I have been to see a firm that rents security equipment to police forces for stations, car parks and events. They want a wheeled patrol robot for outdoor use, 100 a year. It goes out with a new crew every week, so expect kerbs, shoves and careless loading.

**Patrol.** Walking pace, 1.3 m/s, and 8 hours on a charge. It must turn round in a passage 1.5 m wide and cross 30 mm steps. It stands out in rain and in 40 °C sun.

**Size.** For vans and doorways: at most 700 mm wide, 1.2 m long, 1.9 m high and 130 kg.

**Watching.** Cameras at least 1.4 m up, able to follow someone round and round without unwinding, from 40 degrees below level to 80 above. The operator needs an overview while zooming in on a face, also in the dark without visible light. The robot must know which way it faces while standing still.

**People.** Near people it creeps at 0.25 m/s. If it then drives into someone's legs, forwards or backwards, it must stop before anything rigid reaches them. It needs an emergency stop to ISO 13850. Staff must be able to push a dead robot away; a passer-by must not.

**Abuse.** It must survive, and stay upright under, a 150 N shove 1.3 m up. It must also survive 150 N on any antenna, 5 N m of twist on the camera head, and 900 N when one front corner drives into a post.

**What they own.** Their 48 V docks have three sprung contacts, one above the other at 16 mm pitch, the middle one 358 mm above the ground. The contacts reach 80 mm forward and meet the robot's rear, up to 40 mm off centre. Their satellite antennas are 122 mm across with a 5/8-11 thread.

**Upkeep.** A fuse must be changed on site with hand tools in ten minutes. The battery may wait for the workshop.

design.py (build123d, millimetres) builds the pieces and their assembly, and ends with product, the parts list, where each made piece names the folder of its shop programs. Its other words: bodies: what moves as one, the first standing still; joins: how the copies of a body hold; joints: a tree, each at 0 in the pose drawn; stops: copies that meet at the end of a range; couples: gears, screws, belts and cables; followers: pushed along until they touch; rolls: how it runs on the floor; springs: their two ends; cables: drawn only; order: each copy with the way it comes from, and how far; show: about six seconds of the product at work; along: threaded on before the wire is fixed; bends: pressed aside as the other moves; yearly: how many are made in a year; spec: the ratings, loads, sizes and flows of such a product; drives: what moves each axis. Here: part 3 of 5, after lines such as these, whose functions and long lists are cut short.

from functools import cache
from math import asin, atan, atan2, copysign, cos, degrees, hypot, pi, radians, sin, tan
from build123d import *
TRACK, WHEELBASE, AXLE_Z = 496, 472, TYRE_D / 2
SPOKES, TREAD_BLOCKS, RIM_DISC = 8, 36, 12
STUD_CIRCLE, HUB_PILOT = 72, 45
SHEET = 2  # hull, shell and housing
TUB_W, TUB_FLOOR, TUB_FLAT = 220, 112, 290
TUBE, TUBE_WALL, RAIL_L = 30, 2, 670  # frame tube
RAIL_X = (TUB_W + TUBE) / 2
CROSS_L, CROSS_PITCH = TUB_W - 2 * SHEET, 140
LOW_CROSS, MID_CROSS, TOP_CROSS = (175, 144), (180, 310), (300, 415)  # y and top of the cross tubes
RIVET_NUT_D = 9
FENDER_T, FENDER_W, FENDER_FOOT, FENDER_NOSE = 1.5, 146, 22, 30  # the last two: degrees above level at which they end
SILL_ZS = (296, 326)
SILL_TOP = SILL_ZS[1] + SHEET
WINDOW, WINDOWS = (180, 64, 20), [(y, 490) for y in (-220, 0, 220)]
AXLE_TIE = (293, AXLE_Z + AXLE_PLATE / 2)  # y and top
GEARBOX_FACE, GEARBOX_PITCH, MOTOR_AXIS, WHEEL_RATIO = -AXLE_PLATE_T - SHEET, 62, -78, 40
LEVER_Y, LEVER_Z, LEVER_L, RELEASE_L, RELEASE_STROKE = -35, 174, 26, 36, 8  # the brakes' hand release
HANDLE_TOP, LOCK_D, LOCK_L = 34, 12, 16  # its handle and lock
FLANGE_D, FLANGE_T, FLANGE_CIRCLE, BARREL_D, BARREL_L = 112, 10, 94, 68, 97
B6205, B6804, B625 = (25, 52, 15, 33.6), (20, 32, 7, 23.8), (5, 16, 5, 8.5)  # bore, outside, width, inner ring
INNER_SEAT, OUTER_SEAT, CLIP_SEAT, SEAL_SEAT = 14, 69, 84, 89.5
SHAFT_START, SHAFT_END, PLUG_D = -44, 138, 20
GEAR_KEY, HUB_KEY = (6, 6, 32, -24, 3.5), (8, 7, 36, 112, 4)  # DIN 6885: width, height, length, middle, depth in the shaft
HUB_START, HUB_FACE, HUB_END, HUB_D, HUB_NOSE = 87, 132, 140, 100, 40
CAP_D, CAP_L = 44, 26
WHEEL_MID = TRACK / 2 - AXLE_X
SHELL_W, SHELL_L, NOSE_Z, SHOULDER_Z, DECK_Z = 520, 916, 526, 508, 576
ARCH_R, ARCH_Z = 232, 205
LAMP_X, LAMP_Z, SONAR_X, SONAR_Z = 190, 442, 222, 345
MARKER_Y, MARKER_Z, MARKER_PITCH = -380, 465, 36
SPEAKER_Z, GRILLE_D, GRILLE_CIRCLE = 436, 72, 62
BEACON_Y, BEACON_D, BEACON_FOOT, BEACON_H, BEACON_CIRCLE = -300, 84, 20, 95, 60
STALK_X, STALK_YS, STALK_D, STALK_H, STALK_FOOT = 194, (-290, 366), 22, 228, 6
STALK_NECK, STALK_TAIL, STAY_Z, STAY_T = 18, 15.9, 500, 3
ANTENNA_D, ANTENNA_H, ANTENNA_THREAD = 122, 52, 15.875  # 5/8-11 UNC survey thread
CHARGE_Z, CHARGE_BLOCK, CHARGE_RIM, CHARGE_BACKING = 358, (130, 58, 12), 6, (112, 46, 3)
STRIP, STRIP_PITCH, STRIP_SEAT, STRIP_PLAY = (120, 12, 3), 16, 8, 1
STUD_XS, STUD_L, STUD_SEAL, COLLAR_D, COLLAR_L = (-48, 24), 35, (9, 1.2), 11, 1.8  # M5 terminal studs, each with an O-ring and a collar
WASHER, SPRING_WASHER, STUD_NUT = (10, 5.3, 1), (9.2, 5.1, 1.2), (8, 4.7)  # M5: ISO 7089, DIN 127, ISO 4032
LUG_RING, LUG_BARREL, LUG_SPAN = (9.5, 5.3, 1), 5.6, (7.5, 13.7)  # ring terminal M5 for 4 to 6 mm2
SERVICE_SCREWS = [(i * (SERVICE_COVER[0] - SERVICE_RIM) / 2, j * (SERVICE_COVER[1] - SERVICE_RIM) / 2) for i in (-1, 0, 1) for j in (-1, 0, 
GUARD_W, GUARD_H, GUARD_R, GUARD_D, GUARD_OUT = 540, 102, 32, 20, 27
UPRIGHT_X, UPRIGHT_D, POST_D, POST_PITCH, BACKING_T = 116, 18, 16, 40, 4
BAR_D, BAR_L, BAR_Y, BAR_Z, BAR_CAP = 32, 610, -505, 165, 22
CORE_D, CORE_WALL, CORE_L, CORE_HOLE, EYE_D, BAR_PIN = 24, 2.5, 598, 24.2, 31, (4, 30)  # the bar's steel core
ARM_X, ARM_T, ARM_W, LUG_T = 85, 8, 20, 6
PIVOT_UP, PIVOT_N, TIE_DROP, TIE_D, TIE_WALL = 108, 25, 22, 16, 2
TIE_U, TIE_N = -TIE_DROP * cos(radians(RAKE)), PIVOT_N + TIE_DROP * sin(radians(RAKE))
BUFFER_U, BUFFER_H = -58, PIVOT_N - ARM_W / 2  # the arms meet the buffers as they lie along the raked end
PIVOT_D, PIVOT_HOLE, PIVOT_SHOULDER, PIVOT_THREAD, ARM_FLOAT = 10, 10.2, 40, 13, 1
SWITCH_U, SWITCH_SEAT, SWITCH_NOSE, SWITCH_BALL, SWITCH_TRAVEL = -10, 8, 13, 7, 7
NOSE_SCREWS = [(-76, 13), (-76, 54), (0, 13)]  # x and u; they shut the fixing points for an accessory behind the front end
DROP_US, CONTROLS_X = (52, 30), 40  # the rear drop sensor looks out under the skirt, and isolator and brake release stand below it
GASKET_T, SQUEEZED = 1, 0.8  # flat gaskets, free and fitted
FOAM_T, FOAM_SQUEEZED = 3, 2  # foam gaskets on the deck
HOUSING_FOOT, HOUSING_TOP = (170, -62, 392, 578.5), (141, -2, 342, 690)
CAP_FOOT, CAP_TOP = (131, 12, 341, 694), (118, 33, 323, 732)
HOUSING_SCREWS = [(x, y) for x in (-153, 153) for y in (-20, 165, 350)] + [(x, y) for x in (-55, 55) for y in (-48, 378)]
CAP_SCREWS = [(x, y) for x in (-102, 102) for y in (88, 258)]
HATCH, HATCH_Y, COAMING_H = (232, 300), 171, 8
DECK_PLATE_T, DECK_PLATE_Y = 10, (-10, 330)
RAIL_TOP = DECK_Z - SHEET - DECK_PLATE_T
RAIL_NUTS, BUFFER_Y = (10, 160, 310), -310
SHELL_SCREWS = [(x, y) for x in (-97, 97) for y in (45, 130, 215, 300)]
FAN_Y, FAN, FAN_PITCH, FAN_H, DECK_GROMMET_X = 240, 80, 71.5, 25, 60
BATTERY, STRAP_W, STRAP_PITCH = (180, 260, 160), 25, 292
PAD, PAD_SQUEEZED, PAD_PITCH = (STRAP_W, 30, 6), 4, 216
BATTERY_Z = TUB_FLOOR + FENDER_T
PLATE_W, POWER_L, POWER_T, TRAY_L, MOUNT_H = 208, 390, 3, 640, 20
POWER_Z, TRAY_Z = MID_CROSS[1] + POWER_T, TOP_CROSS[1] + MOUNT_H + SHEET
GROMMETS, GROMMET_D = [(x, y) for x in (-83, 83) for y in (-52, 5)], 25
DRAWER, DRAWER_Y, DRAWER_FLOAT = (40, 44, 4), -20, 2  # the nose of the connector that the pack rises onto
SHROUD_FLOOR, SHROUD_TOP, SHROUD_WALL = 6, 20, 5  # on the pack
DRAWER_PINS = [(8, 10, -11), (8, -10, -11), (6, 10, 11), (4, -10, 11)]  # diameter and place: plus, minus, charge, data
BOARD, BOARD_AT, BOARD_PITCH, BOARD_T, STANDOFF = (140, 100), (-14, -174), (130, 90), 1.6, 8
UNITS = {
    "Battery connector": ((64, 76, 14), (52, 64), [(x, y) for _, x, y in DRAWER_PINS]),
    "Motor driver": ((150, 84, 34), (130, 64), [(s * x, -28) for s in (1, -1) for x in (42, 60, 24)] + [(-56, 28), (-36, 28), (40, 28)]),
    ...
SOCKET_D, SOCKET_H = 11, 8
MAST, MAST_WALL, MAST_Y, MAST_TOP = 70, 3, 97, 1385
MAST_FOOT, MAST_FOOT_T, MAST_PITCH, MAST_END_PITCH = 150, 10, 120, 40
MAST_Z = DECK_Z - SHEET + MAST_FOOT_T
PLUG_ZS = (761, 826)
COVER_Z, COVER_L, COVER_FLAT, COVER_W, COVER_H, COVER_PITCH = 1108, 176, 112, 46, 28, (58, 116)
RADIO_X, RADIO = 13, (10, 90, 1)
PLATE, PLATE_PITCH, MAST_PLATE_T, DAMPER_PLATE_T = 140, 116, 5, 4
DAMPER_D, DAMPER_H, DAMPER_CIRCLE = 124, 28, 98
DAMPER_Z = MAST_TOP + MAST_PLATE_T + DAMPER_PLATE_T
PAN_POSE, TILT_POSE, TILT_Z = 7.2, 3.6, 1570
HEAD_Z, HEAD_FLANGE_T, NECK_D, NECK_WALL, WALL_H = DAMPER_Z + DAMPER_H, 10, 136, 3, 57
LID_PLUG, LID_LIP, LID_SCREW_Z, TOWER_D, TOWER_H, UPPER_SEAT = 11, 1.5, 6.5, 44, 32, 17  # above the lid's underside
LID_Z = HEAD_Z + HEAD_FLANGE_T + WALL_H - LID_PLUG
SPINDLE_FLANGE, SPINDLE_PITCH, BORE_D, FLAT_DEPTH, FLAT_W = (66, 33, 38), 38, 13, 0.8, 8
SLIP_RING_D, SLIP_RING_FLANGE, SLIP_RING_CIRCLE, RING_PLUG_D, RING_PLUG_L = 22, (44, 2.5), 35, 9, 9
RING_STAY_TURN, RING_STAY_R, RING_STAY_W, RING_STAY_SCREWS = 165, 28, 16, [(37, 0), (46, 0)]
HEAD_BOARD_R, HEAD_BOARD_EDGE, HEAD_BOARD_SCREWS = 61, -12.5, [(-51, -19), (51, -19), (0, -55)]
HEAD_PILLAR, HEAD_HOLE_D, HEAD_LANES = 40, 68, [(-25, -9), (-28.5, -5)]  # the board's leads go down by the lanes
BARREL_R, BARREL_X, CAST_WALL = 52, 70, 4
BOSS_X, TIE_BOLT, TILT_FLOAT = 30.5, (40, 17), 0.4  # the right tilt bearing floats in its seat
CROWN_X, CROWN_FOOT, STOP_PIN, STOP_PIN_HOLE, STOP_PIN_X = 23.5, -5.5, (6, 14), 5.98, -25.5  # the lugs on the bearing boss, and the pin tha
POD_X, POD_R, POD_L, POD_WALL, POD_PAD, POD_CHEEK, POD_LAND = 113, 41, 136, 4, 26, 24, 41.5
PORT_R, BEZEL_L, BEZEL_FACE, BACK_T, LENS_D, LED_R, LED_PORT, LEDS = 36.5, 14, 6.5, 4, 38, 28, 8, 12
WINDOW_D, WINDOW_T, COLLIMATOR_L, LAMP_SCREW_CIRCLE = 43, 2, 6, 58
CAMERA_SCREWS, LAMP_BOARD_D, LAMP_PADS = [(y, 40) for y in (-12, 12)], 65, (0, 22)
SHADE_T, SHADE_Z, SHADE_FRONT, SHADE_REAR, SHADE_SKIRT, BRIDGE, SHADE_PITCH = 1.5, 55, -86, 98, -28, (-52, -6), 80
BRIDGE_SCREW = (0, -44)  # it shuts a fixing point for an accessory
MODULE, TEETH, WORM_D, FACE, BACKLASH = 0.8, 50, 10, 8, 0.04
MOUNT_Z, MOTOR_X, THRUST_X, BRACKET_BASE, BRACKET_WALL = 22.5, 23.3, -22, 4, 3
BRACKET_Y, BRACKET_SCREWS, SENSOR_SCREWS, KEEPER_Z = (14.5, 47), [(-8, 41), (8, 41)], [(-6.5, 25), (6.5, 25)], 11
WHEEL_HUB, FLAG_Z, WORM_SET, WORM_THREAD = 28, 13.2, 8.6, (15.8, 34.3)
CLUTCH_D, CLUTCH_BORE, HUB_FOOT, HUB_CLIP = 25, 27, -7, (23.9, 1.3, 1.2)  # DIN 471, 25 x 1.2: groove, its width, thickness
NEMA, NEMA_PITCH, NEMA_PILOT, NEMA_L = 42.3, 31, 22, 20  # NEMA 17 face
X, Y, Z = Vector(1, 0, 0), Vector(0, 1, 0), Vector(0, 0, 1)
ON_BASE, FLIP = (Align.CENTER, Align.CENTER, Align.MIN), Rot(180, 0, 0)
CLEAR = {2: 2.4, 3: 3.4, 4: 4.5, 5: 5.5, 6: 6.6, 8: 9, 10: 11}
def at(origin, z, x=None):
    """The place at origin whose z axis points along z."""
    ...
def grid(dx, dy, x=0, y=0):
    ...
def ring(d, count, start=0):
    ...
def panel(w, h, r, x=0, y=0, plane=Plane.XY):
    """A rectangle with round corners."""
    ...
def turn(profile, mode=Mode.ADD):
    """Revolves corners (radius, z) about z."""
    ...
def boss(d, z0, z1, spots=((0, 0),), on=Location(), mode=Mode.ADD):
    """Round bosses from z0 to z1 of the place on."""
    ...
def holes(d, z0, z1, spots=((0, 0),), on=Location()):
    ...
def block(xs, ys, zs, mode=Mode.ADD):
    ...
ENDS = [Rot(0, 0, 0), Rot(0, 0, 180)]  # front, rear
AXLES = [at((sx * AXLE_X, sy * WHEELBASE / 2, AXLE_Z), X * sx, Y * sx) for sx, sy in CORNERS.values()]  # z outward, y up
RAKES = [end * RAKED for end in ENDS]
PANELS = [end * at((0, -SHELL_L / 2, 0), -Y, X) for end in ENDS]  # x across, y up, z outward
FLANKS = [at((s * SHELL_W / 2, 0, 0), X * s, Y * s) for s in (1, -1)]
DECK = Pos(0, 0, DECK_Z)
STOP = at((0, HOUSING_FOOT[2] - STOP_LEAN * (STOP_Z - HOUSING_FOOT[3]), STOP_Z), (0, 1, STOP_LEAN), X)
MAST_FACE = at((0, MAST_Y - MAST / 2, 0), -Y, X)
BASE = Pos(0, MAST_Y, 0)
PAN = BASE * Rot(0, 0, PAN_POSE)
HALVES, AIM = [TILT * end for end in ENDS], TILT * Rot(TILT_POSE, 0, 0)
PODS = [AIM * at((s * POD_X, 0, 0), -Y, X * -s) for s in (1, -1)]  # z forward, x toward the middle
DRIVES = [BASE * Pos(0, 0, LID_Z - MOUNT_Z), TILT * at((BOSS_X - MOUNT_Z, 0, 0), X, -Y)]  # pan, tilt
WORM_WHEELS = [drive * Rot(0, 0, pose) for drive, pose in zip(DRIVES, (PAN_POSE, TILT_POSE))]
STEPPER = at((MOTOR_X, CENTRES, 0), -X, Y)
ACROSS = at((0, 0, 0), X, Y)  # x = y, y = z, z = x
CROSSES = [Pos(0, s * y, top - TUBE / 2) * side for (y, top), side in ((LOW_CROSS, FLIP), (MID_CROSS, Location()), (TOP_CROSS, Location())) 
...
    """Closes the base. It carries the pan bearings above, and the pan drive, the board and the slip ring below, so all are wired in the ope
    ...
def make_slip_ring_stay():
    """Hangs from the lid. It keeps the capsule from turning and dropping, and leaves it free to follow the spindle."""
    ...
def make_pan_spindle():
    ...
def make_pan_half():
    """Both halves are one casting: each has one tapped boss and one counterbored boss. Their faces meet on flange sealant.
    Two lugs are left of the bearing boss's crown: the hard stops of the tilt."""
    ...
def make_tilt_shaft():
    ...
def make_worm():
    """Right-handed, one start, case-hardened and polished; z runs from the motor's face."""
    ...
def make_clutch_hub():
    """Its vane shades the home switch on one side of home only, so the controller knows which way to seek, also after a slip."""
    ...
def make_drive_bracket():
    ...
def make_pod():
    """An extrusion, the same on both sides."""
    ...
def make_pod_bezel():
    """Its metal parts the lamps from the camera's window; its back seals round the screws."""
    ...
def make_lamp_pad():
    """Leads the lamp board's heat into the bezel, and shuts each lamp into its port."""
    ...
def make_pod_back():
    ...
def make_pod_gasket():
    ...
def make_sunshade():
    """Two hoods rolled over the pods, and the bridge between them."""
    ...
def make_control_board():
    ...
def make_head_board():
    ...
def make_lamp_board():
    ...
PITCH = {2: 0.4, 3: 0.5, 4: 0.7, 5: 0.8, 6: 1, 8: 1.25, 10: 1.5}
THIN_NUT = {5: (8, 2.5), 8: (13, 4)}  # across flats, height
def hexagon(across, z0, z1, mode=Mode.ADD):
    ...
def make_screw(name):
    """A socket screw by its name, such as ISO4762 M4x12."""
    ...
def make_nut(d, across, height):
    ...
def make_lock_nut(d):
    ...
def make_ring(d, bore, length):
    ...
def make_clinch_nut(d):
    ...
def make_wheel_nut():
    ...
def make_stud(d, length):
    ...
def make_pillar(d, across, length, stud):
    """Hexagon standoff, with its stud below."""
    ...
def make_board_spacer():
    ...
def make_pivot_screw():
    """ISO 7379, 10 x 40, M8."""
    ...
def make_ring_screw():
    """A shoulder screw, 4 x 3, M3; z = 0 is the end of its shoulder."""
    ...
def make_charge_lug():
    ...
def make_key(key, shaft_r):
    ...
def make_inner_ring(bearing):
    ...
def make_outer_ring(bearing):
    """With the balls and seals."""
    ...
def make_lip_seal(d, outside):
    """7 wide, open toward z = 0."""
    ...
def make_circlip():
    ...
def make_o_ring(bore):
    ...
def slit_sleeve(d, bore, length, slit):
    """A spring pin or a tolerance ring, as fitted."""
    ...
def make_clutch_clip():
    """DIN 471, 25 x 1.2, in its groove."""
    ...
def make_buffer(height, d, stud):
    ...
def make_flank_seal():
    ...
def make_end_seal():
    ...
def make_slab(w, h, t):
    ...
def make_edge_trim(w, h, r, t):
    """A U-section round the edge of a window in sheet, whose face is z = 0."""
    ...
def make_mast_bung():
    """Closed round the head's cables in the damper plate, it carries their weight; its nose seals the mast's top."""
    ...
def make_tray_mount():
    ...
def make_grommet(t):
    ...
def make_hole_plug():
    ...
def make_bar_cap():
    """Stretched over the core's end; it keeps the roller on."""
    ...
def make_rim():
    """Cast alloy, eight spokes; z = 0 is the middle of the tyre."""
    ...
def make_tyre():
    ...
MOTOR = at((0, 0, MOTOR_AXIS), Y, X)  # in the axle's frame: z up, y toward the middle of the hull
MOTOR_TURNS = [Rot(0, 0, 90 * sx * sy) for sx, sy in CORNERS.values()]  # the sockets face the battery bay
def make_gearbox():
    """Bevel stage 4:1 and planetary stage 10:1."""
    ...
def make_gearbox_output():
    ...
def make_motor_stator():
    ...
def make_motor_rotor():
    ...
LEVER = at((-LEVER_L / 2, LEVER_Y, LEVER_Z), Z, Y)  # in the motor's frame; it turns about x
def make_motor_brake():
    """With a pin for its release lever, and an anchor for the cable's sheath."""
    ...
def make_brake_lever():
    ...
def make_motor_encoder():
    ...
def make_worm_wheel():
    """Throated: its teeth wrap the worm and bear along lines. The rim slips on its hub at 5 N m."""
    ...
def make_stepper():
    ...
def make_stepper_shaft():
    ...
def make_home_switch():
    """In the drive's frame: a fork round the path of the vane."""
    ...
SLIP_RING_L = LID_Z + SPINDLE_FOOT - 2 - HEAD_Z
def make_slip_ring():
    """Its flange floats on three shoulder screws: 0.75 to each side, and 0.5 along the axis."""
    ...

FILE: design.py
def ring_plug(z0, z1, d, mode=Mode.ADD):
    """Round, with a flat that clocks it and drives the rotor."""
    with BuildSketch(Plane.XY.offset(z0)) as section:
        Circle(d / 2)
        split(bisect_by=Plane.YZ.offset(1 - d / 2))
    extrude(section.sketch, z1 - z0, mode=mode)


def make_slip_ring_rotor():
    """It ends in a plug, by which the spindle alone centres the capsule."""
    with BuildPart() as rotor:
        boss(8, 4, SLIP_RING_L + 1)
        ring_plug(SLIP_RING_L + 1, SLIP_RING_L + 2 + RING_PLUG_L, RING_PLUG_D + 0.04)
    return rotor.part


RING_SOCKET_L = RING_PLUG_L + 6


def make_spindle_socket():
    """The pan body's six leads start here."""
    with BuildPart() as socket_body:
        turn([(0, -1), (8, -1), (8, 0), (BORE_D / 2 + 0.03, 0), (BORE_D / 2 + 0.03, RING_SOCKET_L - 1), (BORE_D / 2 - 0.5, RING_SOCKET_L), (0, RING_SOCKET_L)])
        ring_plug(-1, RING_PLUG_L + 0.5, RING_PLUG_D, Mode.SUBTRACT)
    return socket_body.part


# ---------------------------------------------------------------- bought: electrics and fittings


def make_battery():
    """The funnel of its plug finds the connector's nose as the pack is lifted in."""
    floor = BATTERY[2] + SHROUD_FLOOR
    with BuildPart() as battery:
        extrude(panel(*BATTERY[:2], 6), BATTERY[2])
        fillet(battery.edges().group_by(Axis.Z)[-1], 3)
        extrude(drawer_section(SHROUD_WALL, DRAWER_Y, BATTERY[2]), SHROUD_TOP)
        extrude(drawer_section(0.2, DRAWER_Y, floor), SHROUD_TOP, mode=Mode.SUBTRACT)
        chamfer(battery.faces().sort_by(Axis.Z)[-1].inner_wires()[0].edges(), DRAWER_FLOAT + 1)
        for d, x, y in DRAWER_PINS:
            boss(d, floor, floor + 10, [(x, y + DRAWER_Y)])
    return battery.part


def make_battery_connector():
    """Its nose floats in its frame, and stops 1 mm short of the plug's floor."""
    end = BATTERY_Z + BATTERY[2] + SHROUD_FLOOR + 1 - POWER_Z
    with BuildPart() as connector:
        add(make_unit("Battery connector"))
        extrude(drawer_section(), end)
        chamfer(connector.edges().group_by(Axis.Z)[0], 1)
        for d, x, y in DRAWER_PINS:
            holes(d, end, end + 12, [(x, y)])
    return connector.part


@cache
def make_unit(name):
    """A boxed unit with four tapped holes below and keyed sockets on top; the warm ones have fins."""
    (w, d, h), pitch, sockets = UNITS[name]
    with BuildPart() as unit:
        extrude(panel(w, d, 4), h)
        if name in ("Computer", "Motor driver"):
            with Locations((0, 10 if name == "Computer" else 0, h)):
                with GridLocations(10, 0, w // 10 - 1, 1):
                    Box(5, d - 50, 16, mode=Mode.SUBTRACT)
        boss(SOCKET_D, h, h + SOCKET_H, sockets)
        holes(4, 0, 8, grid(*pitch))
    return unit.part


def make_fan():
    with BuildPart() as fan:
        extrude(panel(FAN, FAN, 4), FAN_H)
        holes(FAN - 4, 0, FAN_H)
        holes(CLEAR[4], 0, FAN_H, grid(FAN_PITCH, FAN_PITCH))
        boss(32, 0, FAN_H - 2)
        with PolarLocations(0, 2):
            with Locations(Pos(0, 0, 1), Pos(0, 0, 1) * Rot(0, 0, 90)):
                Box(FAN - 2, 3, 2)
        with PolarLocations(25, 7):
            with Locations(Pos(0, 0, 13) * Rot(45, 0, 0)):
                Box(22, 18, 1.2)
    return fan.part


def panel_fitting(head, thread, length):
    """A fitting whose head (radius, z) seats on a panel, with a threaded barrel through it."""
    return turned([(0, -length), (thread / 2, -length), (thread / 2, 0)], head)


def make_headlamp():
    return panel_fitting([(39, 0), (39, 9, 4), (33, 9), (28, 3), (0, 3)], 60, 40)


def make_headlamp_lens():
    with BuildPart() as lens:
        with BuildSketch(Plane.XZ):
            with BuildLine():
                Polyline((0, 13), (0, 3), (28, 3), (28, 5))
                RadiusArc((28, 5), (0, 13), -53)
            make_face()
        revolve(axis=Axis.Z)
    return lens.part


def make_sonar():
    return panel_fitting([(9.5, 0), (9.5, 1.5), (8.5, 2.5), (7, 2.5), (7, 2), (0, 2)], 16, 16)


def make_drop_sensor():
    return panel_fitting([(9.5, 0), (9.5, 2.5), (6, 2.5), (6, 1.5), (0, 1.5)], 16, 30)


def make_breather():
    with BuildPart() as breather:
        hexagon(7, 0, 2.5)
        boss(4, -CAST_WALL, 0)
        holes(1.5, -CAST_WALL, 1.5)
    return breather.part


def make_body_camera():
    return panel_fitting([(12.5, 0), (12.5, 3), (11, 5), (6, 5), (6, 3.5), (0, 4.5)], 20, 26)


def make_air_filter():
    return panel_fitting([(38, 0), (38, 10, 5), (28, 10), (28, 2), (24, 2), (24, -18), (0, -18)], 60, 20)


def make_marker():
    with BuildPart() as marker:
        extrude(panel(58, 21, 8), 11)
        fillet(marker.edges().group_by(Axis.Z)[-1], 5)
        holes(3, 0, 7, grid(MARKER_PITCH, 0))
    return marker.part


def make_speaker():
    """Its front lies on z = 0."""
    with BuildPart() as speaker:
        turn([(0, -26), (15, -26), (15, -16), (25, -7), (GRILLE_D / 2, -7), (GRILLE_D / 2, 0), (24, 0), (8, -8), (0, -6)])
        holes(3, -7, 0, ring(GRILLE_CIRCLE, 4, 45))
    return speaker.part


def make_beacon_base():
    with BuildPart() as base:
        turn([(0, 0), (BEACON_D / 2, 0), (BEACON_D / 2, BEACON_FOOT), (12, BEACON_FOOT), (12, BEACON_H - 25), (0, BEACON_H - 25)])
        holes(4, 0, 10, ring(BEACON_CIRCLE, 3, 90))
    return base.part


def make_beacon_dome():
    r = BEACON_D / 2
    ribs = [corner for z in range(BEACON_FOOT + 10, BEACON_H - 15, 12) for corner in ((r, z), (r - 1, z + 2), (r, z + 4))]
    return turned([(r, BEACON_FOOT), *ribs, (r, BEACON_H, 5), (0, BEACON_H)], [(0, BEACON_H - 3), (r - 3.5, BEACON_H - 3), (r - 3.5, BEACON_FOOT)])


def make_antenna():
    r = ANTENNA_D / 2
    with BuildPart() as antenna:
        with BuildSketch(Plane.XZ):
            with BuildLine():
                Polyline((0, ANTENNA_H), (0, 20), (ANTENNA_THREAD / 2, 20), (ANTENNA_THREAD / 2, 0), (STALK_D / 2 + 1, 0), (15, 10), (26, 20), (r - 3, 26), (r, 28), (r, 31))
                ThreePointArc((r, 31), (r - 22, ANTENNA_H - 7), (0, ANTENNA_H))
            make_face()
        revolve(axis=Axis.Z)
    return antenna.part


def make_stop_button():
    with BuildPart() as button:
        add(panel_fitting([(14.75, 0), (14.75, 11), (9.1, 11), (9.1, 5), (0, 5)], 22, 47))
    return button.part


def make_stop_mushroom():
    return turned([(0, 10), (9, 10), (9, 20), (20, 20), (20, 39, 9)], [(0, 39)])


def make_isolator():
    return panel_fitting([(22, 0), (22, 6, 2), (6.1, 6), (6.1, -6), (0, -6)], 22, 36)


def make_isolator_key():
    with BuildPart() as key:
        boss(12, -6, 10)
        extrude(panel(10, 38, 4, plane=Plane.XY.offset(8)), 14)
    return key.part


def make_brake_release():
    return turned([(5.1, -RELEASE_L), (11, -RELEASE_L), (11, 0), (15, 0), (15, 6, 2)], [(5.1, 6)])


def make_release_handle():
    """Unlocked and pulled out, it frees all four brakes and opens the stop loop."""
    with BuildPart() as handle:
        boss(10, -RELEASE_L, HANDLE_TOP)
        boss(LOCK_D + 8, HANDLE_TOP - LOCK_L - 6, HANDLE_TOP)
        extrude(panel(48, 14, 6, plane=Plane.XY.offset(HANDLE_TOP)), -12)
        holes(LOCK_D + 0.1, HANDLE_TOP - LOCK_L, HANDLE_TOP)
    return handle.part


def make_release_lock():
    """The plug of a cylinder lock. Its bolt holds the handle in, and the key comes out only when it is locked."""
    with BuildPart() as lock:
        boss(LOCK_D, HANDLE_TOP - LOCK_L, HANDLE_TOP)
        block((-0.8, 0.8), (-4, 4), (HANDLE_TOP - LOCK_L + 2, HANDLE_TOP), Mode.SUBTRACT)
    return lock.part


def make_bumper_switch():
    """Its two nuts set the point at which it trips."""
    with BuildPart() as switch:
        block((-16, 16), (-9, 9), (-SWITCH_SEAT - 22, -SWITCH_SEAT))
        boss(12, -SWITCH_SEAT, 4)
        holes(SWITCH_BALL + 0.1, -4 - SWITCH_TRAVEL, 4)
    return switch.part

def make_switch_plunger():
    """With the ball in its nose."""
    with BuildPart() as plunger:
        boss(SWITCH_BALL, -4, SWITCH_NOSE - SWITCH_BALL / 2)
        with Locations((0, 0, SWITCH_NOSE - SWITCH_BALL / 2)):
            Sphere(SWITCH_BALL / 2, arc_size1=0, align=ON_BASE)
    return plunger.part


def make_damper():
    """Rubber ring bonded between two tapped steel rings."""
    r = DAMPER_D / 2
    with BuildPart() as damper:
        turn([(36, 0), (r, 0), (r, 6), (r - 2, DAMPER_H / 2), (r, DAMPER_H - 6), (r, DAMPER_H), (36, DAMPER_H)])
        holes(5, 0, 10, ring(DAMPER_CIRCLE, 4))
        holes(5, DAMPER_H - 10, DAMPER_H, ring(DAMPER_CIRCLE, 4, 45))
    return damper.part


def make_zoom_camera():
    """In the pod's frame."""
    with BuildPart() as camera:
        extrude(panel(40, 40, 4, plane=Plane.XY.offset(16)), 48)
        boss(31, 64, POD_L / 2 + BEZEL_L - WINDOW_T)
        boss(8, 18, POD_PAD, CAMERA_SCREWS, ACROSS)
        holes(3, POD_PAD - 8, POD_PAD, CAMERA_SCREWS, ACROSS)
    return camera.part


# ---------------------------------------------------------------- where the copies stand


def spots(places, points, z=0, turned_over=False):
    """One place at each point of each of these places."""
    return [place * Pos(x, y, z) * (FLIP if turned_over else Location()) for place in places for x, y in points]


def lifted(places, z, turned_over=False):
    return spots(places, [(0, 0)], z, turned_over)


RAILS = [Pos(x, 0, RAIL_TOP - TUBE / 2) * Rot(0, 0, 90) for x in (RAIL_X, -RAIL_X)]
PLATE_TOP = Pos(0, 0, DECK_Z - SHEET)
MOTORS = [axle * MOTOR * way for axle, way in zip(AXLES, MOTOR_TURNS)]
LEVERS = [motor * LEVER for motor in MOTORS]
GUARDS = spots(PANELS, [(0, LAMP_Z)], GUARD_OUT)
ARMS = [rake * Pos(x, 0, 0) * ACROSS for rake in RAKES for x in (-ARM_X, ARM_X)]
CHEEK_X = ARM_X + (ARM_T + LUG_T) / 2 + ARM_FLOAT
PIVOT_X = CHEEK_X + LUG_T / 2 + 0.5
LUG_X = PIVOT_X - PIVOT_SHOULDER - LUG_T / 2
PIVOTS = [rake * at((s * PIVOT_X, 0, PIVOT_N), X * s, Y) for rake in RAKES for s in (-1, 1)]
COILS = [rake * Pos(s * (LUG_X + LUG_T / 2 + ARM_X - ARM_T / 2) / 2 - SPRING_EXIT.Z / 2, 0, 0) * ACROSS for rake in RAKES for s in (-1, 1)]
BARS = [end * Pos(0, BAR_Y, BAR_Z) * ACROSS for end in ENDS]
OUTER_ROLLERS = [bar * Pos(0, 0, s * sum(ROLLER_SPAN) / 2) for bar in BARS for s in (1, -1)]
BUFFERS, SWITCHES = spots(RAKES, grid(2 * ARM_X, 0, y=BUFFER_U)), spots(RAKES, [(0, SWITCH_U)])
SONARS = spots(PANELS, grid(2 * SONAR_X, 0, y=SONAR_Z)) + spots(PANELS[:1], [(0, SONAR_Z)])
DROPS = [rake * Pos(0, u) for rake, u in zip(RAKES, DROP_US)]
LAMPS, EYES = spots(PANELS[:1], grid(2 * LAMP_X, 0, y=LAMP_Z)), spots(PANELS, [(0, LAMP_Z)])
FILTER, CHARGE = spots(PANELS[1:], [(-LAMP_X, LAMP_Z), (0, CHARGE_Z)])
ISOLATOR, RELEASE = spots(RAKES[1:], grid(2 * CONTROLS_X, 0, y=BUFFER_U))
MARKERS = [flank * Pos(s * MARKER_Y, MARKER_Z) for flank, s in zip(FLANKS, (1, -1))]
SPEAKERS, STALKS, BEACON = spots(FLANKS, [(0, SPEAKER_Z)]), spots([DECK], [(STALK_X, y) for y in STALK_YS]), DECK * Pos(0, BEACON_Y)
COVER, BELLY_TOP = MAST_FACE * Pos(0, COVER_Z, SQUEEZED), Pos(0, 0, TUB_FLOOR)
RADIOS = spots([COVER], grid(2 * RADIO_X, 0), COVER_H - 2.5 - RADIO[2])
GASKET_SINK, FOAM_SINK = (GASKET_T - SQUEEZED) / 2, (FOAM_T - FOAM_SQUEEZED) / 2
LID, STEPPERS = BASE * Pos(0, 0, LID_Z), [drive * STEPPER for drive in DRIVES]
WORMS = [stepper * Rot(0, 0, -TEETH * pose) for stepper, pose in zip(STEPPERS, (PAN_POSE, TILT_POSE))]
TILT_SHAFT = WORM_WHEELS[1] * Pos(0, 0, MOUNT_Z - BOSS_X)
BARRELS = [half * ACROSS for half in HALVES]
HEAD_BEARINGS = lifted([LID], 0) + lifted([LID], UPPER_SEAT) + lifted(BARRELS[:1], BOSS_X) + lifted(BARRELS[1:], BOSS_X - TILT_FLOAT)
BEZELS, BACKS = lifted(PODS, POD_L / 2 + SQUEEZED), lifted(PODS, -POD_L / 2 - SQUEEZED, True)
LAMP_BOARDS = lifted(BEZELS, BEZEL_FLOOR - SQUEEZED - BOARD_T)
CONTROL, HEAD_FLOOR = TRAY * Pos(*BOARD_AT), BASE * Pos(0, 0, HEAD_Z + HEAD_FLANGE_T)
HEAD_BOARD, SLIP_RING = LID * Pos(0, 0, -HEAD_PILLAR - BOARD_T), BASE * Pos(0, 0, HEAD_Z) * RING_STAY

# Each stud is clamped by a washer, a spring washer and a nut. On one stud of each strip the lug, a spring washer and a second nut follow, so only metal lies in the current's joint
STUD_FEET = spots([CHARGE], STUD_SPOTS, -SHEET - CHARGE_BACKING[2], True)
STUD_NUTS = lifted(STUD_FEET, WASHER[2] + SPRING_WASHER[2])
LUGS = [nut * Pos(0, 0, STUD_NUT[1]) * Rot(0, 0, 180) for nut, (x, _) in zip(STUD_NUTS, STUD_SPOTS) if x < 0]

# Screws by their use: the standard's name, and where each bears
SCREWS = {
    "Gearbox screw": ("ISO10642 M6x16", spots(AXLES, grid(GEARBOX_PITCH, GEARBOX_PITCH))),
    "Axle screw": ("ISO4762 M6x16", spots(AXLES, AXLE_SCREWS, FLANGE_T)),
    "Hub screw": ("ISO4762 M8x35", lifted(AXLES, HUB_END + CAP_L - 9)),
    "Strap screw": ("ISO7380 M6x12", spots([BELLY_TOP], STRAP_SCREWS, -SHEET, True)),
    "Belly screw": ("ISO7380 M6x16", spots([BELLY_TOP], BELLY_SCREWS, -SHEET, True)),
    "Power plate screw": ("ISO4762 M6x16", spots([POWER], grid(CROSS_PITCH, 2 * MID_CROSS[0]))),
    "Power unit screw": ("ISO7380 M4x10", spots([POWER], unit_screws(POWER_UNITS), -POWER_T, True)),
    "Tray unit screw": ("ISO7380 M4x8", spots([TRAY], unit_screws(TRAY_UNITS), -SHEET, True)),
    "Tray screw": ("ISO7380 M6x8", spots([TRAY], grid(CROSS_PITCH, 2 * TOP_CROSS[0]))),
    "Spacer screw": ("ISO7380 M3x5", spots([CONTROL], grid(*BOARD_PITCH), -SHEET, True)),
    "Board screw": ("ISO7380 M3x5", spots([CONTROL], grid(*BOARD_PITCH), STANDOFF + BOARD_T) + spots([HEAD_BOARD], HEAD_BOARD_SCREWS, 0, True)),
    "Deck screw": ("ISO10642 M6x25", spots([PLATE_TOP], [(x, y) for x in (RAIL_X, -RAIL_X) for y in RAIL_NUTS])),
    "Fan screw": ("ISO4762 M4x35", spots([PLATE_TOP], grid(FAN_PITCH, FAN_PITCH, y=FAN_Y), FAN_H)),
    "Shell screw": ("ISO7380 M6x12", spots([DECK], SHELL_SCREWS)),
    "Service screw": ("ISO7380 M4x10", spots([SERVICE], SERVICE_SCREWS, FOAM_SQUEEZED + SHEET + 0.8)),
    "Housing screw": ("ISO7380 M5x10", spots([DECK], HOUSING_SCREWS, -SHEET, True)),
    "Cap screw": ("ISO7380 M5x10", spots([Pos(0, 0, CAP_TOP[3])], CAP_SCREWS)),
    "Guard screw": ("ISO4762 M8x20", spots(PANELS, POSTS, -SHEET - BACKING_T, True)),
    "Marker screw": ("ISO7380 M3x8", spots(MARKERS, grid(MARKER_PITCH, 0), -SHEET, True)),
    "Grille screw": ("ISO7380 M3x10", spots(SPEAKERS, ring(GRILLE_CIRCLE, 4, 45), SHEET)),
    "Beacon screw": ("ISO7380 M4x10", spots([BEACON], ring(BEACON_CIRCLE, 3, 90), -SHEET, True)),
    "Nose screw": ("ISO7380 M4x6", spots(RAKES[:1], NOSE_SCREWS)),
    "Mast screw": ("ISO4762 M8x20", spots([BASE], grid(MAST_PITCH, MAST_PITCH), MAST_Z)),
    "Cover screw": ("ISO7380 M3x6", spots([COVER], grid(*COVER_PITCH), 2)),
    "Mast plate screw": ("ISO10642 M6x16", spots([BASE], grid(MAST_END_PITCH, MAST_END_PITCH), MAST_TOP + MAST_PLATE_T)),
    "Head screw": ("ISO7380 M6x20", spots([BASE], grid(PLATE_PITCH, PLATE_PITCH), MAST_TOP, True)),
    "Lower damper screw": ("ISO10642 M5x12", spots([BASE], ring(DAMPER_CIRCLE, 4), DAMPER_Z - DAMPER_PLATE_T, True)),
    "Upper damper screw": ("ISO10642 M5x16", spots([HEAD_FLOOR], ring(DAMPER_CIRCLE, 4, 45))),
    "Stay screw": ("ISO7380 M3x8", spots([LID * RING_STAY], RING_STAY_SCREWS, -SHEET, True)),
    "Lid screw": ("ISO10642 M3x10", spots([LID * screw for screw in LID_SCREWS], [(0, LID_SCREW_Z)])),
    "Spindle screw": ("ISO7380 M4x10", spots([PAN], grid(SPINDLE_PITCH, SPINDLE_PITCH), LID_Z + SPINDLE_FLANGE[1], True)),
    "Half screw": ("ISO4762 M4x25", spots(BARRELS, [TIE_BOLT], 12)),
    "Bracket screw": ("ISO4762 M4x10", spots(DRIVES, BRACKET_SCREWS, MOUNT_Z - BRACKET_BASE, True)),
    "Stepper screw": ("ISO4762 M3x6", spots(STEPPERS, grid(NEMA_PITCH, NEMA_PITCH), BRACKET_WALL)),
    "Keeper screw": ("ISO7380 M4x6", spots(STEPPERS, grid(0, 2 * KEEPER_Z), MOTOR_X - THRUST_X)),
    "Sensor screw": ("ISO4762 M2x5", spots(DRIVES, SENSOR_SCREWS, MOUNT_Z - BRACKET_BASE - 2, True)),
    "Worm set screw": ("ISO4026 M3x4", [worm * at((0, 6, WORM_SET), Y, X) for worm in WORMS]),
    "Wheel set screw": ("ISO4026 M4x5", spots([wheel * HOUSING_SIDE for wheel in WORM_WHEELS], [(0, FLAG_Z)], JOURNAL_R - FLAT_DEPTH + 5)),
    "Pod set screw": ("ISO4026 M5x12", spots([AIM], grid(2 * (POD_X - POD_SET), 0), JOURNAL_R - FLAT_DEPTH + 12) + spots([AIM], grid(2 * (POD_X - POD_SET), 0), -JOURNAL_R - 12, True)),
    "Camera screw": ("ISO4762 M3x16", spots([pod * ACROSS for pod in PODS], CAMERA_SCREWS, POD_R - 3.5)),
    "Lamp screw": ("ISO4762 M2x5", spots(LAMP_BOARDS, LAMP_SCREWS, 0, True)),
    "Bezel screw": ("ISO4762 M3x20", spots(BEZELS, PORTS, BEZEL_L - 3)),
    "Back screw": ("ISO7380 M3x12", spots(BACKS, PORTS, BACK_T)),
    "Shade screw": ("ISO7380 M4x6", spots([AIM * end * ACROSS for end in ENDS], grid(SHADE_PITCH, 0), POD_X + POD_LAND + SHADE_T)),
    "Bridge screw": ("ISO7380 M4x6", spots([AIM], [BRIDGE_SCREW], SHADE_Z + SHADE_T)),
}


def copies(shape, places):
    return [place * shape for place in places]


def screws(use):
    name, places = SCREWS[use]
    return copies(make_screw(name), places)


def units(name):
    return copies(make_unit(name), unit_places(name))


def unit_places(name):
    return [POWER * p for p in POWER_UNITS.get(name, [])] + [TRAY * p for p in TRAY_UNITS.get(name, [])]


if __name__ == "__main__":
    fender_x = (TUB_W + FENDER_W) / 2
    axle_bearings = [place for axle in AXLES for place in lifted([axle], INNER_SEAT) + lifted([axle], OUTER_SEAT)]
    assembly = Compound(children=[
        Location() * make_tub_floor(),  # Tub floor-1
        *copies(make_tub_side(), [end * Pos(TUB_W / 2 - SHEET, 0, 0) * ACROSS for end in ENDS]),  # Tub side
        *copies(make_rail(), RAILS),  # Rail
        *copies(make_cross_tube(), CROSSES),  # Cross tube
        *copies(make_axle_tie(), [end * Pos(0, -AXLE_TIE[0], AXLE_TIE[1] - TUBE / 2) for end in ENDS]),  # Axle tie
        *copies(make_axle_plate(), AXLES),  # Axle plate
        *copies(make_front_fender(), [Pos(x, -WHEELBASE / 2, ARCH_Z) for x in (fender_x, -fender_x)]),  # Front fender
        *copies(make_rear_fender(), [Pos(x, WHEELBASE / 2, ARCH_Z) for x in (fender_x, -fender_x)]),  # Rear fender
        *copies(make_middle_sill(), [Pos(x, 0, SILL_ZS[0]) for x in (fender_x, -fender_x)]),  # Middle sill
        *copies(make_nose_sill(), [Pos(x, 0, SILL_ZS[1]) * end for end in ENDS for x in (fender_x, -fender_x)]),  # Nose sill
        *copies(make_bumper_lug(), [rake * Pos(x, 0, 0) * ACROSS for rake in RAKES for x in (-LUG_X, LUG_X)]),  # Bumper lug
        *copies(make_bumper_cheek(), [rake * Pos(x, 0, 0) * ACROSS for rake in RAKES for x in (-CHEEK_X, CHEEK_X)]),  # Bumper cheek
        *copies(make_edge_trim(*WINDOW, SHEET), spots([end * Pos(TUB_W / 2, 0, 0) * ACROSS for end in ENDS], WINDOWS)),  # Window trim
        *copies(make_ring(RIVET_NUT_D, 6, 15), spots(CROSSES[:2], grid(CROSS_PITCH, 0), SHEET) + spots(CROSSES[2:], grid(CROSS_PITCH, 0)) + spots(RAILS, [(x, 0) for x in (*RAIL_NUTS, BUFFER_Y)])),  # Rivet nut
        *copies(make_buffer(DECK_PLATE_T, 6, 18), spots(RAILS, [(BUFFER_Y, 0)], TUBE / 2)),  # Hood buffer
        *copies(make_clinch_nut(5), lifted(BUFFERS, -SHEET, True) + spots([DECK], HOUSING_SCREWS, FOAM_SQUEEZED + SHEET) + spots([Pos(0, 0, HOUSING_TOP[3])], CAP_SCREWS, -SHEET, True)),  # Clinch nut
        *copies(make_clinch_nut(4), spots(RAKES[:1], NOSE_SCREWS, -SHEET, True)),  # Nose nut
        *screws("Nose screw"),  # Nose screw
        *copies(make_gearbox(), AXLES),  # Gearbox
        *copies(make_gearbox_output(), AXLES),  # Gearbox output
        *copies(make_motor_stator(), MOTORS),  # Motor stator
        *copies(make_motor_rotor(), MOTORS),  # Motor rotor
        *copies(make_motor_brake(), MOTORS),  # Motor brake
        *copies(make_brake_lever(), LEVERS),  # Brake lever
        *copies(make_motor_encoder(), MOTORS),  # Motor encoder
        *screws("Gearbox screw"),  # Gearbox screw
        *copies(make_axle_housing(), AXLES),  # Axle housing
        *screws("Axle screw"),  # Axle screw
        *copies(make_wheel_shaft(), AXLES),  # Wheel shaft
        *copies(make_inner_ring(B6205), axle_bearings),  # Axle bearing inner ring
        *copies(make_outer_ring(B6205), axle_bearings),  # Axle bearing outer ring
        *copies(make_bearing_spacer(), lifted(AXLES, INNER_SEAT + B6205[2])),  # Bearing spacer
        *copies(make_thrust_ring(), lifted(AXLES, CLIP_SEAT)),  # Thrust ring
        *copies(make_circlip(), lifted(AXLES, CLIP_SEAT + 0.05)),  # Circlip
        *copies(make_lip_seal(HUB_NOSE, B6205[1]), lifted(AXLES, SEAL_SEAT - 0.5)),  # Axle seal
        *copies(make_key(GEAR_KEY, PLUG_D / 2), AXLES),  # Gearbox key
        *copies(make_key(HUB_KEY, SHAFT_R), AXLES),  # Hub key
        *copies(make_hub(), AXLES),  # Hub
        *copies(make_hub_cap(), lifted(AXLES, HUB_END)),  # Hub cap
        *screws("Hub screw"),  # Hub screw
        *copies(make_stud(10, 35), spots(AXLES, ring(STUD_CIRCLE, 4, 45), HUB_FACE + 22)),  # Wheel stud
        *copies(make_rim(), lifted(AXLES, WHEEL_MID)),  # Rim
        *copies(make_tyre(), lifted(AXLES, WHEEL_MID)),  # Tyre
        *copies(make_wheel_nut(), spots(AXLES, ring(STUD_CIRCLE, 4, 45), HUB_FACE + RIM_DISC)),  # Wheel nut
        *copies(make_bumper_arm(), ARMS),  # Bumper arm
        *copies(make_bumper_bar(), BARS),  # Bumper bar
        *copies(slit_sleeve(BAR_PIN[0] + 0.04, 2.4, BAR_PIN[1], 0.4), lifted([arm * BAR_PIN_AT for arm in ARMS], -BAR_PIN[1] / 2)),  # Bar pin
        *copies(make_outer_roller(), OUTER_ROLLERS),  # Outer roller
        *copies(make_middle_roller(), BARS),  # Middle roller
        *copies(make_bumper_tie(), [rake * Pos(0, TIE_U, TIE_N) * ACROSS for rake in RAKES]),  # Bumper tie
        *copies(make_bumper_cam(), [rake * ACROSS for rake in RAKES]),  # Bumper cam
        *copies(make_bar_cap(), [bar * way * Pos(0, 0, BAR_L / 2 - BAR_CAP) for bar in BARS for way in (Location(), FLIP)]),  # Bar cap
        *copies(make_pivot_screw(), PIVOTS),  # Pivot screw
        *copies(make_nut(8, *THIN_NUT[8]), lifted(PIVOTS, -PIVOT_SHOULDER - LUG_T, True)),  # Pivot nut
        *copies(make_bumper_spring(), COILS),  # Bumper spring
        *copies(make_buffer(BUFFER_H, 5, 10), BUFFERS),  # Bumper buffer
        *copies(make_bumper_switch(), SWITCHES),  # Bumper switch
        *copies(make_switch_plunger(), SWITCHES),  # Switch plunger
        *copies(make_nut(12, 17, 3), SWITCHES + lifted(SWITCHES, -SHEET, True)),  # Switch nut
        *copies(make_drop_sensor(), DROPS),  # Drop sensor
        RELEASE * make_brake_release(),  # Brake release-1
        RELEASE * make_release_handle(),  # Release handle-1
        RELEASE * make_release_lock(),  # Release lock-1
        BELLY_TOP * make_belly_plate(),  # Belly plate-1
        *screws("Belly screw"),  # Belly screw
        BELLY_TOP * make_battery_tray(),  # Battery tray-1
        Pos(0, 0, BATTERY_Z) * make_battery(),  # Battery-1
        *copies(make_slab(*PAD), spots([Location()], grid(CROSS_PITCH, PAD_PITCH), BATTERY_Z + BATTERY[2])),  # Battery pad
        *copies(make_battery_strap(), spots([BELLY_TOP], grid(CROSS_PITCH, 0))),  # Battery strap
        *screws("Strap screw"),  # Strap screw
        *copies(make_lock_nut(6), spots([BELLY_TOP], STRAP_SCREWS, SHEET)),  # Strap nut
        POWER * make_power_plate(),  # Power plate-1
        POWER * Pos(0, DRAWER_Y) * make_battery_connector(),  # Battery connector-1
        *screws("Power plate screw"),  # Power plate screw
        *units("Motor driver"),  # Motor driver
        *units("Converter"),  # Converter
        *units("Contactor"),  # Contactor
        *units("Return bar"),  # Return bar
        *units("Precharge resistor"),  # Precharge resistor
        *screws("Power unit screw"),  # Power unit screw
        *copies(make_tray_mount(), spots([Pos(0, 0, TOP_CROSS[1])], grid(CROSS_PITCH, 2 * TOP_CROSS[0]))),  # Tray mount
        TRAY * make_electronics_tray(),  # Electronics tray-1
        *screws("Tray screw"),  # Tray screw
        *copies(make_grommet(SHEET), spots([TRAY], GROMMETS)),  # Grommet
        *units("Computer"),  # Computer
        *units("Router"),  # Router
        *units("Satellite receiver"),  # Satellite receiver
        *units("Amplifier"),  # Amplifier
        *units("Fuse block"),  # Fuse block
        *units("Fuse holder"),  # Fuse holder
        *units("Charge socket"),  # Charge socket
        *screws("Tray unit screw"),  # Tray unit screw
        *copies(make_board_spacer(), spots([CONTROL], grid(*BOARD_PITCH))),  # Board spacer
        *screws("Spacer screw"),  # Spacer screw
        CONTROL * Pos(0, 0, STANDOFF) * make_control_board(),  # Control board-1
        *screws("Board screw"),  # Board screw
        PLATE_TOP * make_deck_plate(),  # Deck plate-1
        *screws("Deck screw"),  # Deck screw
        PLATE_TOP * Pos(DECK_GROMMET_X, FAN_Y) * make_grommet(DECK_PLATE_T),  # Deck grommet-1
        PLATE_TOP * Pos(0, FAN_Y) * make_fan(),  # Fan-1
        *screws("Fan screw"),  # Fan screw
        Location() * make_hood(),  # Hood-1
        Location() * make_left_flank(),  # Left flank-1
        Location() * make_right_flank(),  # Right flank-1
        *screws("Shell screw"),  # Shell screw
        *copies(make_flank_seal(), [end * Pos(SHELL_W / 2 - SHEET, 0, 0) for end in ENDS]),  # Flank seal
        *copies(make_end_seal(), [end * Pos(0, SHEET - SHELL_L / 2, SILL_TOP) for end in ENDS]),  # End seal
        *copies(make_clinch_nut(4), spots([SERVICE], SERVICE_SCREWS, -SHEET, True)),  # Service nut
        SERVICE * Pos(0, 0, FOAM_SQUEEZED - FOAM_T) * make_service_gasket(),  # Service gasket-1
        SERVICE * Pos(0, 0, FOAM_SQUEEZED) * make_service_cover(),  # Service cover-1
        *copies(make_ring(9, 4.3, 0.8), spots([SERVICE], SERVICE_SCREWS, FOAM_SQUEEZED + SHEET)),  # Service washer
        *screws("Service screw"),  # Service screw
        Location() * make_upper_housing(),  # Upper housing-1
        *copies(make_hatch_coaming(), [Pos(0, HATCH_Y, HOUSING_TOP[3]) * end for end in ENDS]),  # Hatch coaming
        DECK * Pos(0, 0, FOAM_SQUEEZED) * make_housing_foot(),  # Housing foot-1
        DECK * Pos(0, 0, -FOAM_SINK) * make_housing_gasket(),  # Housing gasket-1
        *screws("Housing screw"),  # Housing screw
        *copies(make_pillar(5, 8, CAP_TOP[3] - SHEET - HOUSING_TOP[3], 7), spots([Pos(0, 0, HOUSING_TOP[3])], CAP_SCREWS)),  # Cap pillar
        Location() * make_housing_cap(),  # Housing cap-1
        BASE * Pos(0, 0, CAP_TOP[3] - SHEET) * make_mast_gasket(),  # Mast gasket-1
        *screws("Cap screw"),  # Cap screw
        *copies(make_guard_bow(), [guard * end for guard in GUARDS for end in ENDS]),  # Guard bow
        *copies(make_guard_upright(), [guard * Pos(x, 0) * Rot(0, 0, 90) * Rot(90, 0, 0) for guard in GUARDS for x in (-UPRIGHT_X, UPRIGHT_X)]),  # Guard upright
        *copies(make_guard_post(), [place * at((0, 0, 0), Y, Z) for place in spots(PANELS, POSTS)]),  # Guard post
        *copies(make_guard_backing(), lifted(EYES, -SHEET)),  # Guard backing
        *screws("Guard screw"),  # Guard screw
        *copies(make_headlamp(), LAMPS),  # Headlamp
        *copies(make_headlamp_lens(), LAMPS),  # Headlamp lens
        FILTER * make_air_filter(),  # Air filter-1
        *copies(make_nut(60, 68, 6), lifted(LAMPS + [FILTER], -SHEET, True)),  # Lamp nut
        *copies(make_sonar(), SONARS),  # Ultrasonic sensor
        *copies(make_nut(16, 20, 4), lifted(SONARS + DROPS, -SHEET, True)),  # Sensor nut
        *copies(make_body_camera(), EYES),  # Body camera
        *copies(make_nut(20, 24, 5), lifted(EYES, -SHEET, True)),  # Camera nut
        *copies(make_marker(), MARKERS),  # Side marker
        *screws("Marker screw"),  # Marker screw
        *copies(make_speaker(), lifted(SPEAKERS, -SHEET)),  # Speaker
        *copies(make_speaker_grille(), SPEAKERS),  # Speaker grille
        *screws("Grille screw"),  # Grille screw
        BEACON * make_beacon_base(),  # Beacon base-1
        BEACON * make_beacon_dome(),  # Beacon dome-1
        *screws("Beacon screw"),  # Beacon screw
        *copies(make_stalk_foot(), STALKS),  # Stalk foot
        *copies(make_stalk(), lifted(STALKS, STALK_FOOT)),  # Stalk
        *copies(make_nut(STALK_NECK, 27, 9), lifted(STALKS, -SHEET, True)),  # Stalk nut
        *copies(make_stalk_stay(), lifted(STALKS, STAY_Z - DECK_Z)),  # Stalk stay
        *copies(make_antenna(), lifted(STALKS, STALK_FOOT + STALK_H)),  # Antenna
        STOP * make_stop_button(),  # Stop button-1
        STOP * make_stop_mushroom(),  # Stop mushroom-1

        ISOLATOR * make_isolator(),  # Isolator-1
        ISOLATOR * make_isolator_key(),  # Isolator key-1
        *copies(make_nut(22, 27, 6), lifted([STOP, ISOLATOR, RELEASE], -SHEET, True)),  # Button nut
        CHARGE * make_charge_block(),  # Charge block-1
        CHARGE * Pos(0, 0, -FOAM_SINK) * make_charge_gasket(),  # Charge gasket-1
        CHARGE * Pos(0, 0, -SHEET - CHARGE_BACKING[2]) * make_charge_backing(),  # Charge backing-1
        *copies(make_charge_strip(), [CHARGE * Pos(0, k * STRIP_PITCH, STRIP_SEAT) * Rot(0, 0, 0 if k else 180) for k in (-1, 0, 1)]),  # Charge strip
        *copies(make_stud(5, STUD_L), spots([CHARGE], STUD_SPOTS, STRIP_SEAT + STRIP[2])),  # Charge stud
        *copies(make_o_ring(5), spots([CHARGE], STUD_SPOTS, STRIP_SEAT - STUD_SEAL[1] / 2)),  # Stud O-ring
        *copies(make_ring(*WASHER), STUD_FEET),  # Charge washer
        *copies(slit_sleeve(*SPRING_WASHER, 0.8), lifted(STUD_FEET, WASHER[2]) + lifted(LUGS, LUG_RING[2])),  # Charge spring washer
        *copies(make_nut(5, *STUD_NUT), STUD_NUTS + lifted(LUGS, LUG_RING[2] + SPRING_WASHER[2])),  # Charge nut
        *copies(make_charge_lug(), LUGS),  # Charge lug
        BASE * Pos(0, 0, MAST_Z - MAST_FOOT_T) * make_mast_foot(),  # Mast foot-1
        BASE * Pos(0, 0, MAST_Z) * make_mast_tube(),  # Mast tube-1
        BASE * Pos(0, 0, MAST_TOP) * make_mast_end(),  # Mast end-1
        *screws("Mast screw"),  # Mast screw
        *copies(make_hole_plug(), spots([MAST_FACE], [(0, z) for z in PLUG_ZS])),  # Hole plug
        COVER * make_mast_cover(),  # Mast cover-1
        COVER * Pos(0, 0, GASKET_SINK - GASKET_T) * make_cover_gasket(),  # Cover gasket-1
        MAST_FACE * Pos(0, COVER_Z) * make_grommet(MAST_WALL),  # Mast grommet-1
        COVER * Pos(0, 0, COVER_H - 7.5) * make_ring(10.6, 0, 5),  # Microphone-1
        *copies(make_slab(*RADIO), RADIOS),  # Radio antenna
        BASE * Pos(0, 0, MAST_TOP) * make_mast_bung(),  # Mast bung-1
        *screws("Cover screw"),  # Cover screw
        BASE * Pos(0, 0, MAST_TOP) * make_mast_plate(),  # Mast plate-1
        *screws("Mast plate screw"),  # Mast plate screw
        BASE * Pos(0, 0, DAMPER_Z - DAMPER_PLATE_T) * make_damper_plate(),  # Damper plate-1
        *screws("Head screw"),  # Head screw
        *copies(make_lock_nut(6), spots([BASE], grid(PLATE_PITCH, PLATE_PITCH), DAMPER_Z)),  # Head nut
        BASE * Pos(0, 0, DAMPER_Z) * make_damper(),  # Damper-1
        *screws("Lower damper screw"),  # Lower damper screw
        *screws("Upper damper screw"),  # Upper damper screw
        BASE * Pos(0, 0, HEAD_Z) * make_head_flange(),  # Head flange-1
        HEAD_FLOOR * make_head_wall(),  # Head wall-1
        SLIP_RING * make_slip_ring_stay(),  # Slip ring stay-1
        *screws("Stay screw"),  # Stay screw
        SLIP_RING * make_slip_ring(),  # Slip ring-1
        PAN * Pos(0, 0, HEAD_Z) * make_slip_ring_rotor(),  # Slip ring rotor-1
        *copies(make_ring_screw(), spots([SLIP_RING], RING_SCREWS, 0, True)),  # Slip ring screw
        *copies(make_pillar(3, 5.5, HEAD_PILLAR, 6), spots([LID], HEAD_BOARD_SCREWS, 0, True)),  # Board pillar
        HEAD_BOARD * make_head_board(),  # Head board-1
        LID * make_head_lid(),  # Head lid-1
        LID * Pos(0, 0, sum(LID_GROOVE[1:]) / 2) * make_o_ring(127),  # Lid O-ring-1
        *screws("Lid screw"),  # Lid screw
        *copies(make_inner_ring(B6804), HEAD_BEARINGS),  # Head bearing inner ring
        *copies(make_outer_ring(B6804), HEAD_BEARINGS),  # Head bearing outer ring
        LID * Pos(0, 0, UPPER_SEAT + B6804[2] + 0.4) * make_lip_seal(22, 2 * PAN_SEAL_R),  # Pan seal-1
        PAN * Pos(0, 0, LID_Z) * make_pan_spindle(),  # Pan spindle-1
        PAN * Pos(0, 0, LID_Z + SPINDLE_FOOT) * make_spindle_socket(),  # Spindle socket-1
        *screws("Spindle screw"),  # Spindle screw
        *copies(make_pan_half(), HALVES),  # Pan half
        *copies(make_breather(), [half * VENT for half in HALVES]),  # Breather
        *copies(make_ring(7.01, 4.5, 8), spots(BARRELS, [TIE_BOLT], -4)),  # Dowel sleeve
        *screws("Half screw"),  # Half screw
        *copies(make_lip_seal(2 * JOURNAL_R, 2 * PAN_SEAL_R), lifted(BARRELS, BARREL_X - 7.5)),  # Tilt seal
        TILT_SHAFT * make_tilt_shaft(),  # Tilt shaft-1
        TILT_SHAFT * STOP_PIN_AT * Pos(0, 0, BORE_D / 2 + STOP_PIN[1]) * make_stud(STOP_PIN[0] + 0.005, STOP_PIN[1]),  # Tilt stop pin-1
        *copies(make_o_ring(16.5), [TILT_SHAFT * Pos(0, 0, sum(groove[1:]) / 2) for groove in TILT_GROOVES]),  # Tilt O-ring
        *copies(make_drive_bracket(), DRIVES),  # Drive bracket
        *screws("Bracket screw"),  # Bracket screw
        *copies(make_stepper(), STEPPERS),  # Stepper motor
        *copies(make_stepper_shaft(), WORMS),  # Stepper shaft
        *screws("Stepper screw"),  # Stepper screw
        *copies(make_worm(), WORMS),  # Worm
        *screws("Worm set screw"),  # Worm set screw
        *copies(make_inner_ring(B625), lifted(STEPPERS, WORM_SHOULDER)),  # Worm bearing inner ring
        *copies(make_outer_ring(B625), lifted(STEPPERS, WORM_SHOULDER)),  # Worm bearing outer ring
        *copies(make_nut(5, *THIN_NUT[5]), lifted(STEPPERS, WORM_SHOULDER + B625[2])),  # Worm nut
        *screws("Keeper screw"),  # Keeper screw
        *copies(make_worm_wheel(), WORM_WHEELS),  # Worm wheel
        *copies(make_clutch_hub(), WORM_WHEELS),  # Clutch hub
        *copies(slit_sleeve(CLUTCH_BORE + 0.04, CLUTCH_D - 0.04, FACE, 1.5), lifted(WORM_WHEELS, -FACE / 2)),  # Tolerance ring
        *copies(make_clutch_clip(), lifted(WORM_WHEELS, -FACE / 2 - (HUB_CLIP[1] + HUB_CLIP[2]) / 2)),  # Clutch clip
        *screws("Wheel set screw"),  # Wheel set screw
        *copies(make_home_switch(), DRIVES),  # Home switch
        *screws("Sensor screw"),  # Sensor screw
        *copies(make_pod(), PODS),  # Pod
        *screws("Pod set screw"),  # Pod set screw
        *copies(make_zoom_camera(), PODS),  # Zoom camera
        *screws("Camera screw"),  # Camera screw
        *copies(make_ring(7, 3.2, 0.5), lifted(SCREWS["Camera screw"][1], -0.5)),  # Sealing washer
        *copies(make_pod_gasket(), lifted(BEZELS + BACKS, GASKET_SINK - GASKET_T)),  # Pod gasket
        *copies(make_lamp_board(), LAMP_BOARDS),  # Lamp board
        *copies(make_lamp_pad(), lifted(LAMP_BOARDS, BOARD_T - GASKET_SINK)),  # Lamp pad
        *screws("Lamp screw"),  # Lamp screw
        *copies(make_ring(LED_PORT - 0.1, 0, COLLIMATOR_L), spots(BEZELS, LAMP_PORTS, BEZEL_L - COLLIMATOR_L)),  # Lamp lens
        *copies(make_ring(WINDOW_D, 0, WINDOW_T), lifted(BEZELS, BEZEL_L - WINDOW_T)),  # Pod window
        *copies(make_ring(LENS_D, 31, 7.5), lifted(LAMP_BOARDS, 0.5)),  # Lens collar
        *copies(make_pod_bezel(), BEZELS),  # Pod bezel
        *screws("Bezel screw"),  # Bezel screw
        *copies(make_pod_back(), BACKS),  # Pod back
        *screws("Back screw"),  # Back screw
        AIM * make_sunshade(),  # Sunshade-1
        *screws("Shade screw"),  # Shade screw
        AIM * Pos(*BRIDGE_SCREW, SHADE_Z) * FLIP * make_clinch_nut(4),  # Bridge nut-1
        *screws("Bridge screw"),  # Bridge screw
    ])

# ---------------------------------------------------------------- the product

STEEL, SHEET_ALLOY, BAR_ALLOY, STAINLESS = "mild steel S235", "aluminium 5052-H32", "aluminium 6061-T6", "stainless steel 303"
WHITE, GREY, BLACK, HULL = "#f3f3f0 paint", "#d3d7d2 paint", "#1c1d1f paint", "#c9cac6 paint"
GEARMOTOR = "right-angle planetary gearbox 40:1, hollow shaft 20, with brushless motor 48 V 300 W, brake 24 V 1 N m with hand release, and encoder 1024"
STEPPER_NAME = "pancake stepper motor, 42 flange, 20 long, 1 A, 0.16 N m, with socket"
WHEEL_NAME, SLIP_RING_NAME = "alloy wheel 8 x 2.5 with pneumatic tyre 3.50-8 and tube", "capsule slip ring 22 mm, 24 ways 2 A, with Ethernet and a keyed plug on its rotor"
LAMP_NAME, BEACON_NAME = "LED headlamp 24 V 10 W, M60 barrel, with a seal under its rim", "blue LED beacon 24 V 6 W, 84 x 95, with sealing base"
STOP_NAME, ISOLATOR_NAME = "latching mushroom stop switch 22 mm, 2 NC, 24 V 3 A, with M12 socket", "sealed battery isolator switch 60 V 100 A, 22 mm"
SWITCH_NAME = "sealed ball-plunger limit switch M12, changeover with forced break, 24 V 3 A, trips at 1 mm, travel 7 mm, with return spring"
RELEASE_NAME = "key-locking T-handle control M22 for four Bowden cables, stroke 8 mm, with cylinder lock and NC switch 24 V 3 A"


def made(material, finish, names, **more):
    return {name: {"folder": name.lower().replace(" ", "_"), "material": material, "finish": finish, **more} for name in names.split(", ")}


def bought(name, material, finish, grams, threads=(), **more):
    return {"bought": name, "material": material, "finish": finish, "grams": grams, **({"threads": list(threads)} if threads else {}), **more}


def thread(d, z0, z1, points=((0, 0),), pitch=None, male=False, on=Location()):
    return [{"male": male, "d": d, "pitch": pitch or PITCH[d], "from": where(on, x, y, z0), "to": where(on, x, y, z1)} for x, y in points]


def where(place, x=0, y=0, z=0):
    return [round(v, 3) for v in (place * Pos(x, y, z)).position]


def way(place, direction=Z):
    return [round(v, 5) for v in (place * Pos(direction)).position - place.position]


def panel_nut(d, pitch, height, material="brass C360", finish="nickel", grams=6):
    return bought(f"panel nut M{d} x {pitch}", material, finish, grams, thread(d, 0, height, pitch=pitch))


def boxed(name, title, finish, grams):
    return {name: bought(title, "aluminium", finish, grams, thread(4, 0, 8, grid(*UNITS[name][1])))}


PIECES = {
    **made(STEEL, HULL, "Tub floor, Tub side, Rail, Cross tube, Axle tie, Axle plate, Bumper lug, Bumper cheek, Belly plate, Battery tray"),
    **made(STEEL, BLACK, "Front fender, Rear fender, Middle sill, Nose sill, Guard bow, Guard upright, Guard post"),
    **made(STEEL, "zinc steel", "Battery strap, Slip ring stay"),
    **made("steel C45", "blackened steel", "Wheel shaft, Bearing spacer, Thrust ring"),
    **made(SHEET_ALLOY, WHITE, "Hood, Left flank, Right flank, Stalk stay, Upper housing, Hatch coaming, Housing foot, Housing cap, Service cover"),
    **made(SHEET_ALLOY, "aluminium", "Power plate, Electronics tray, Guard backing"),
    **made(SHEET_ALLOY, "#4a4b49 paint", "Speaker grille"),
    **made(SHEET_ALLOY, GREY, "Sunshade, Pod back"),
    **made(BAR_ALLOY, "aluminium", "Deck plate, Drive bracket"),
    **made(BAR_ALLOY, "anodised aluminium", "Hub"),
    **made(BAR_ALLOY, "polished aluminium", "Hub cap"),
    **made(BAR_ALLOY, "black anodised aluminium", "Axle housing"),
    **made("structural steel S355", "#2e3033 paint", "Bumper arm, Bumper tie, Bumper cam"),
    **made("structural steel S355", "zinc steel", "Bumper bar"),
    **made("HDPE", "#2e3033 plastic", "Outer roller, Middle roller"),
    **made(BAR_ALLOY, WHITE, "Stalk, Stalk foot, Mast tube, Mast foot, Mast end, Mast plate, Damper plate"),
    **made(BAR_ALLOY, GREY, "Head flange, Head wall, Head lid, Pod bezel"),
    **made("aluminium 6063-T6", GREY, "Pod"),
    **made("aluminium A356", GREY, "Pan half"),
    **made(STAINLESS, "stainless steel", "Pan spindle, Tilt shaft, Clutch hub"),
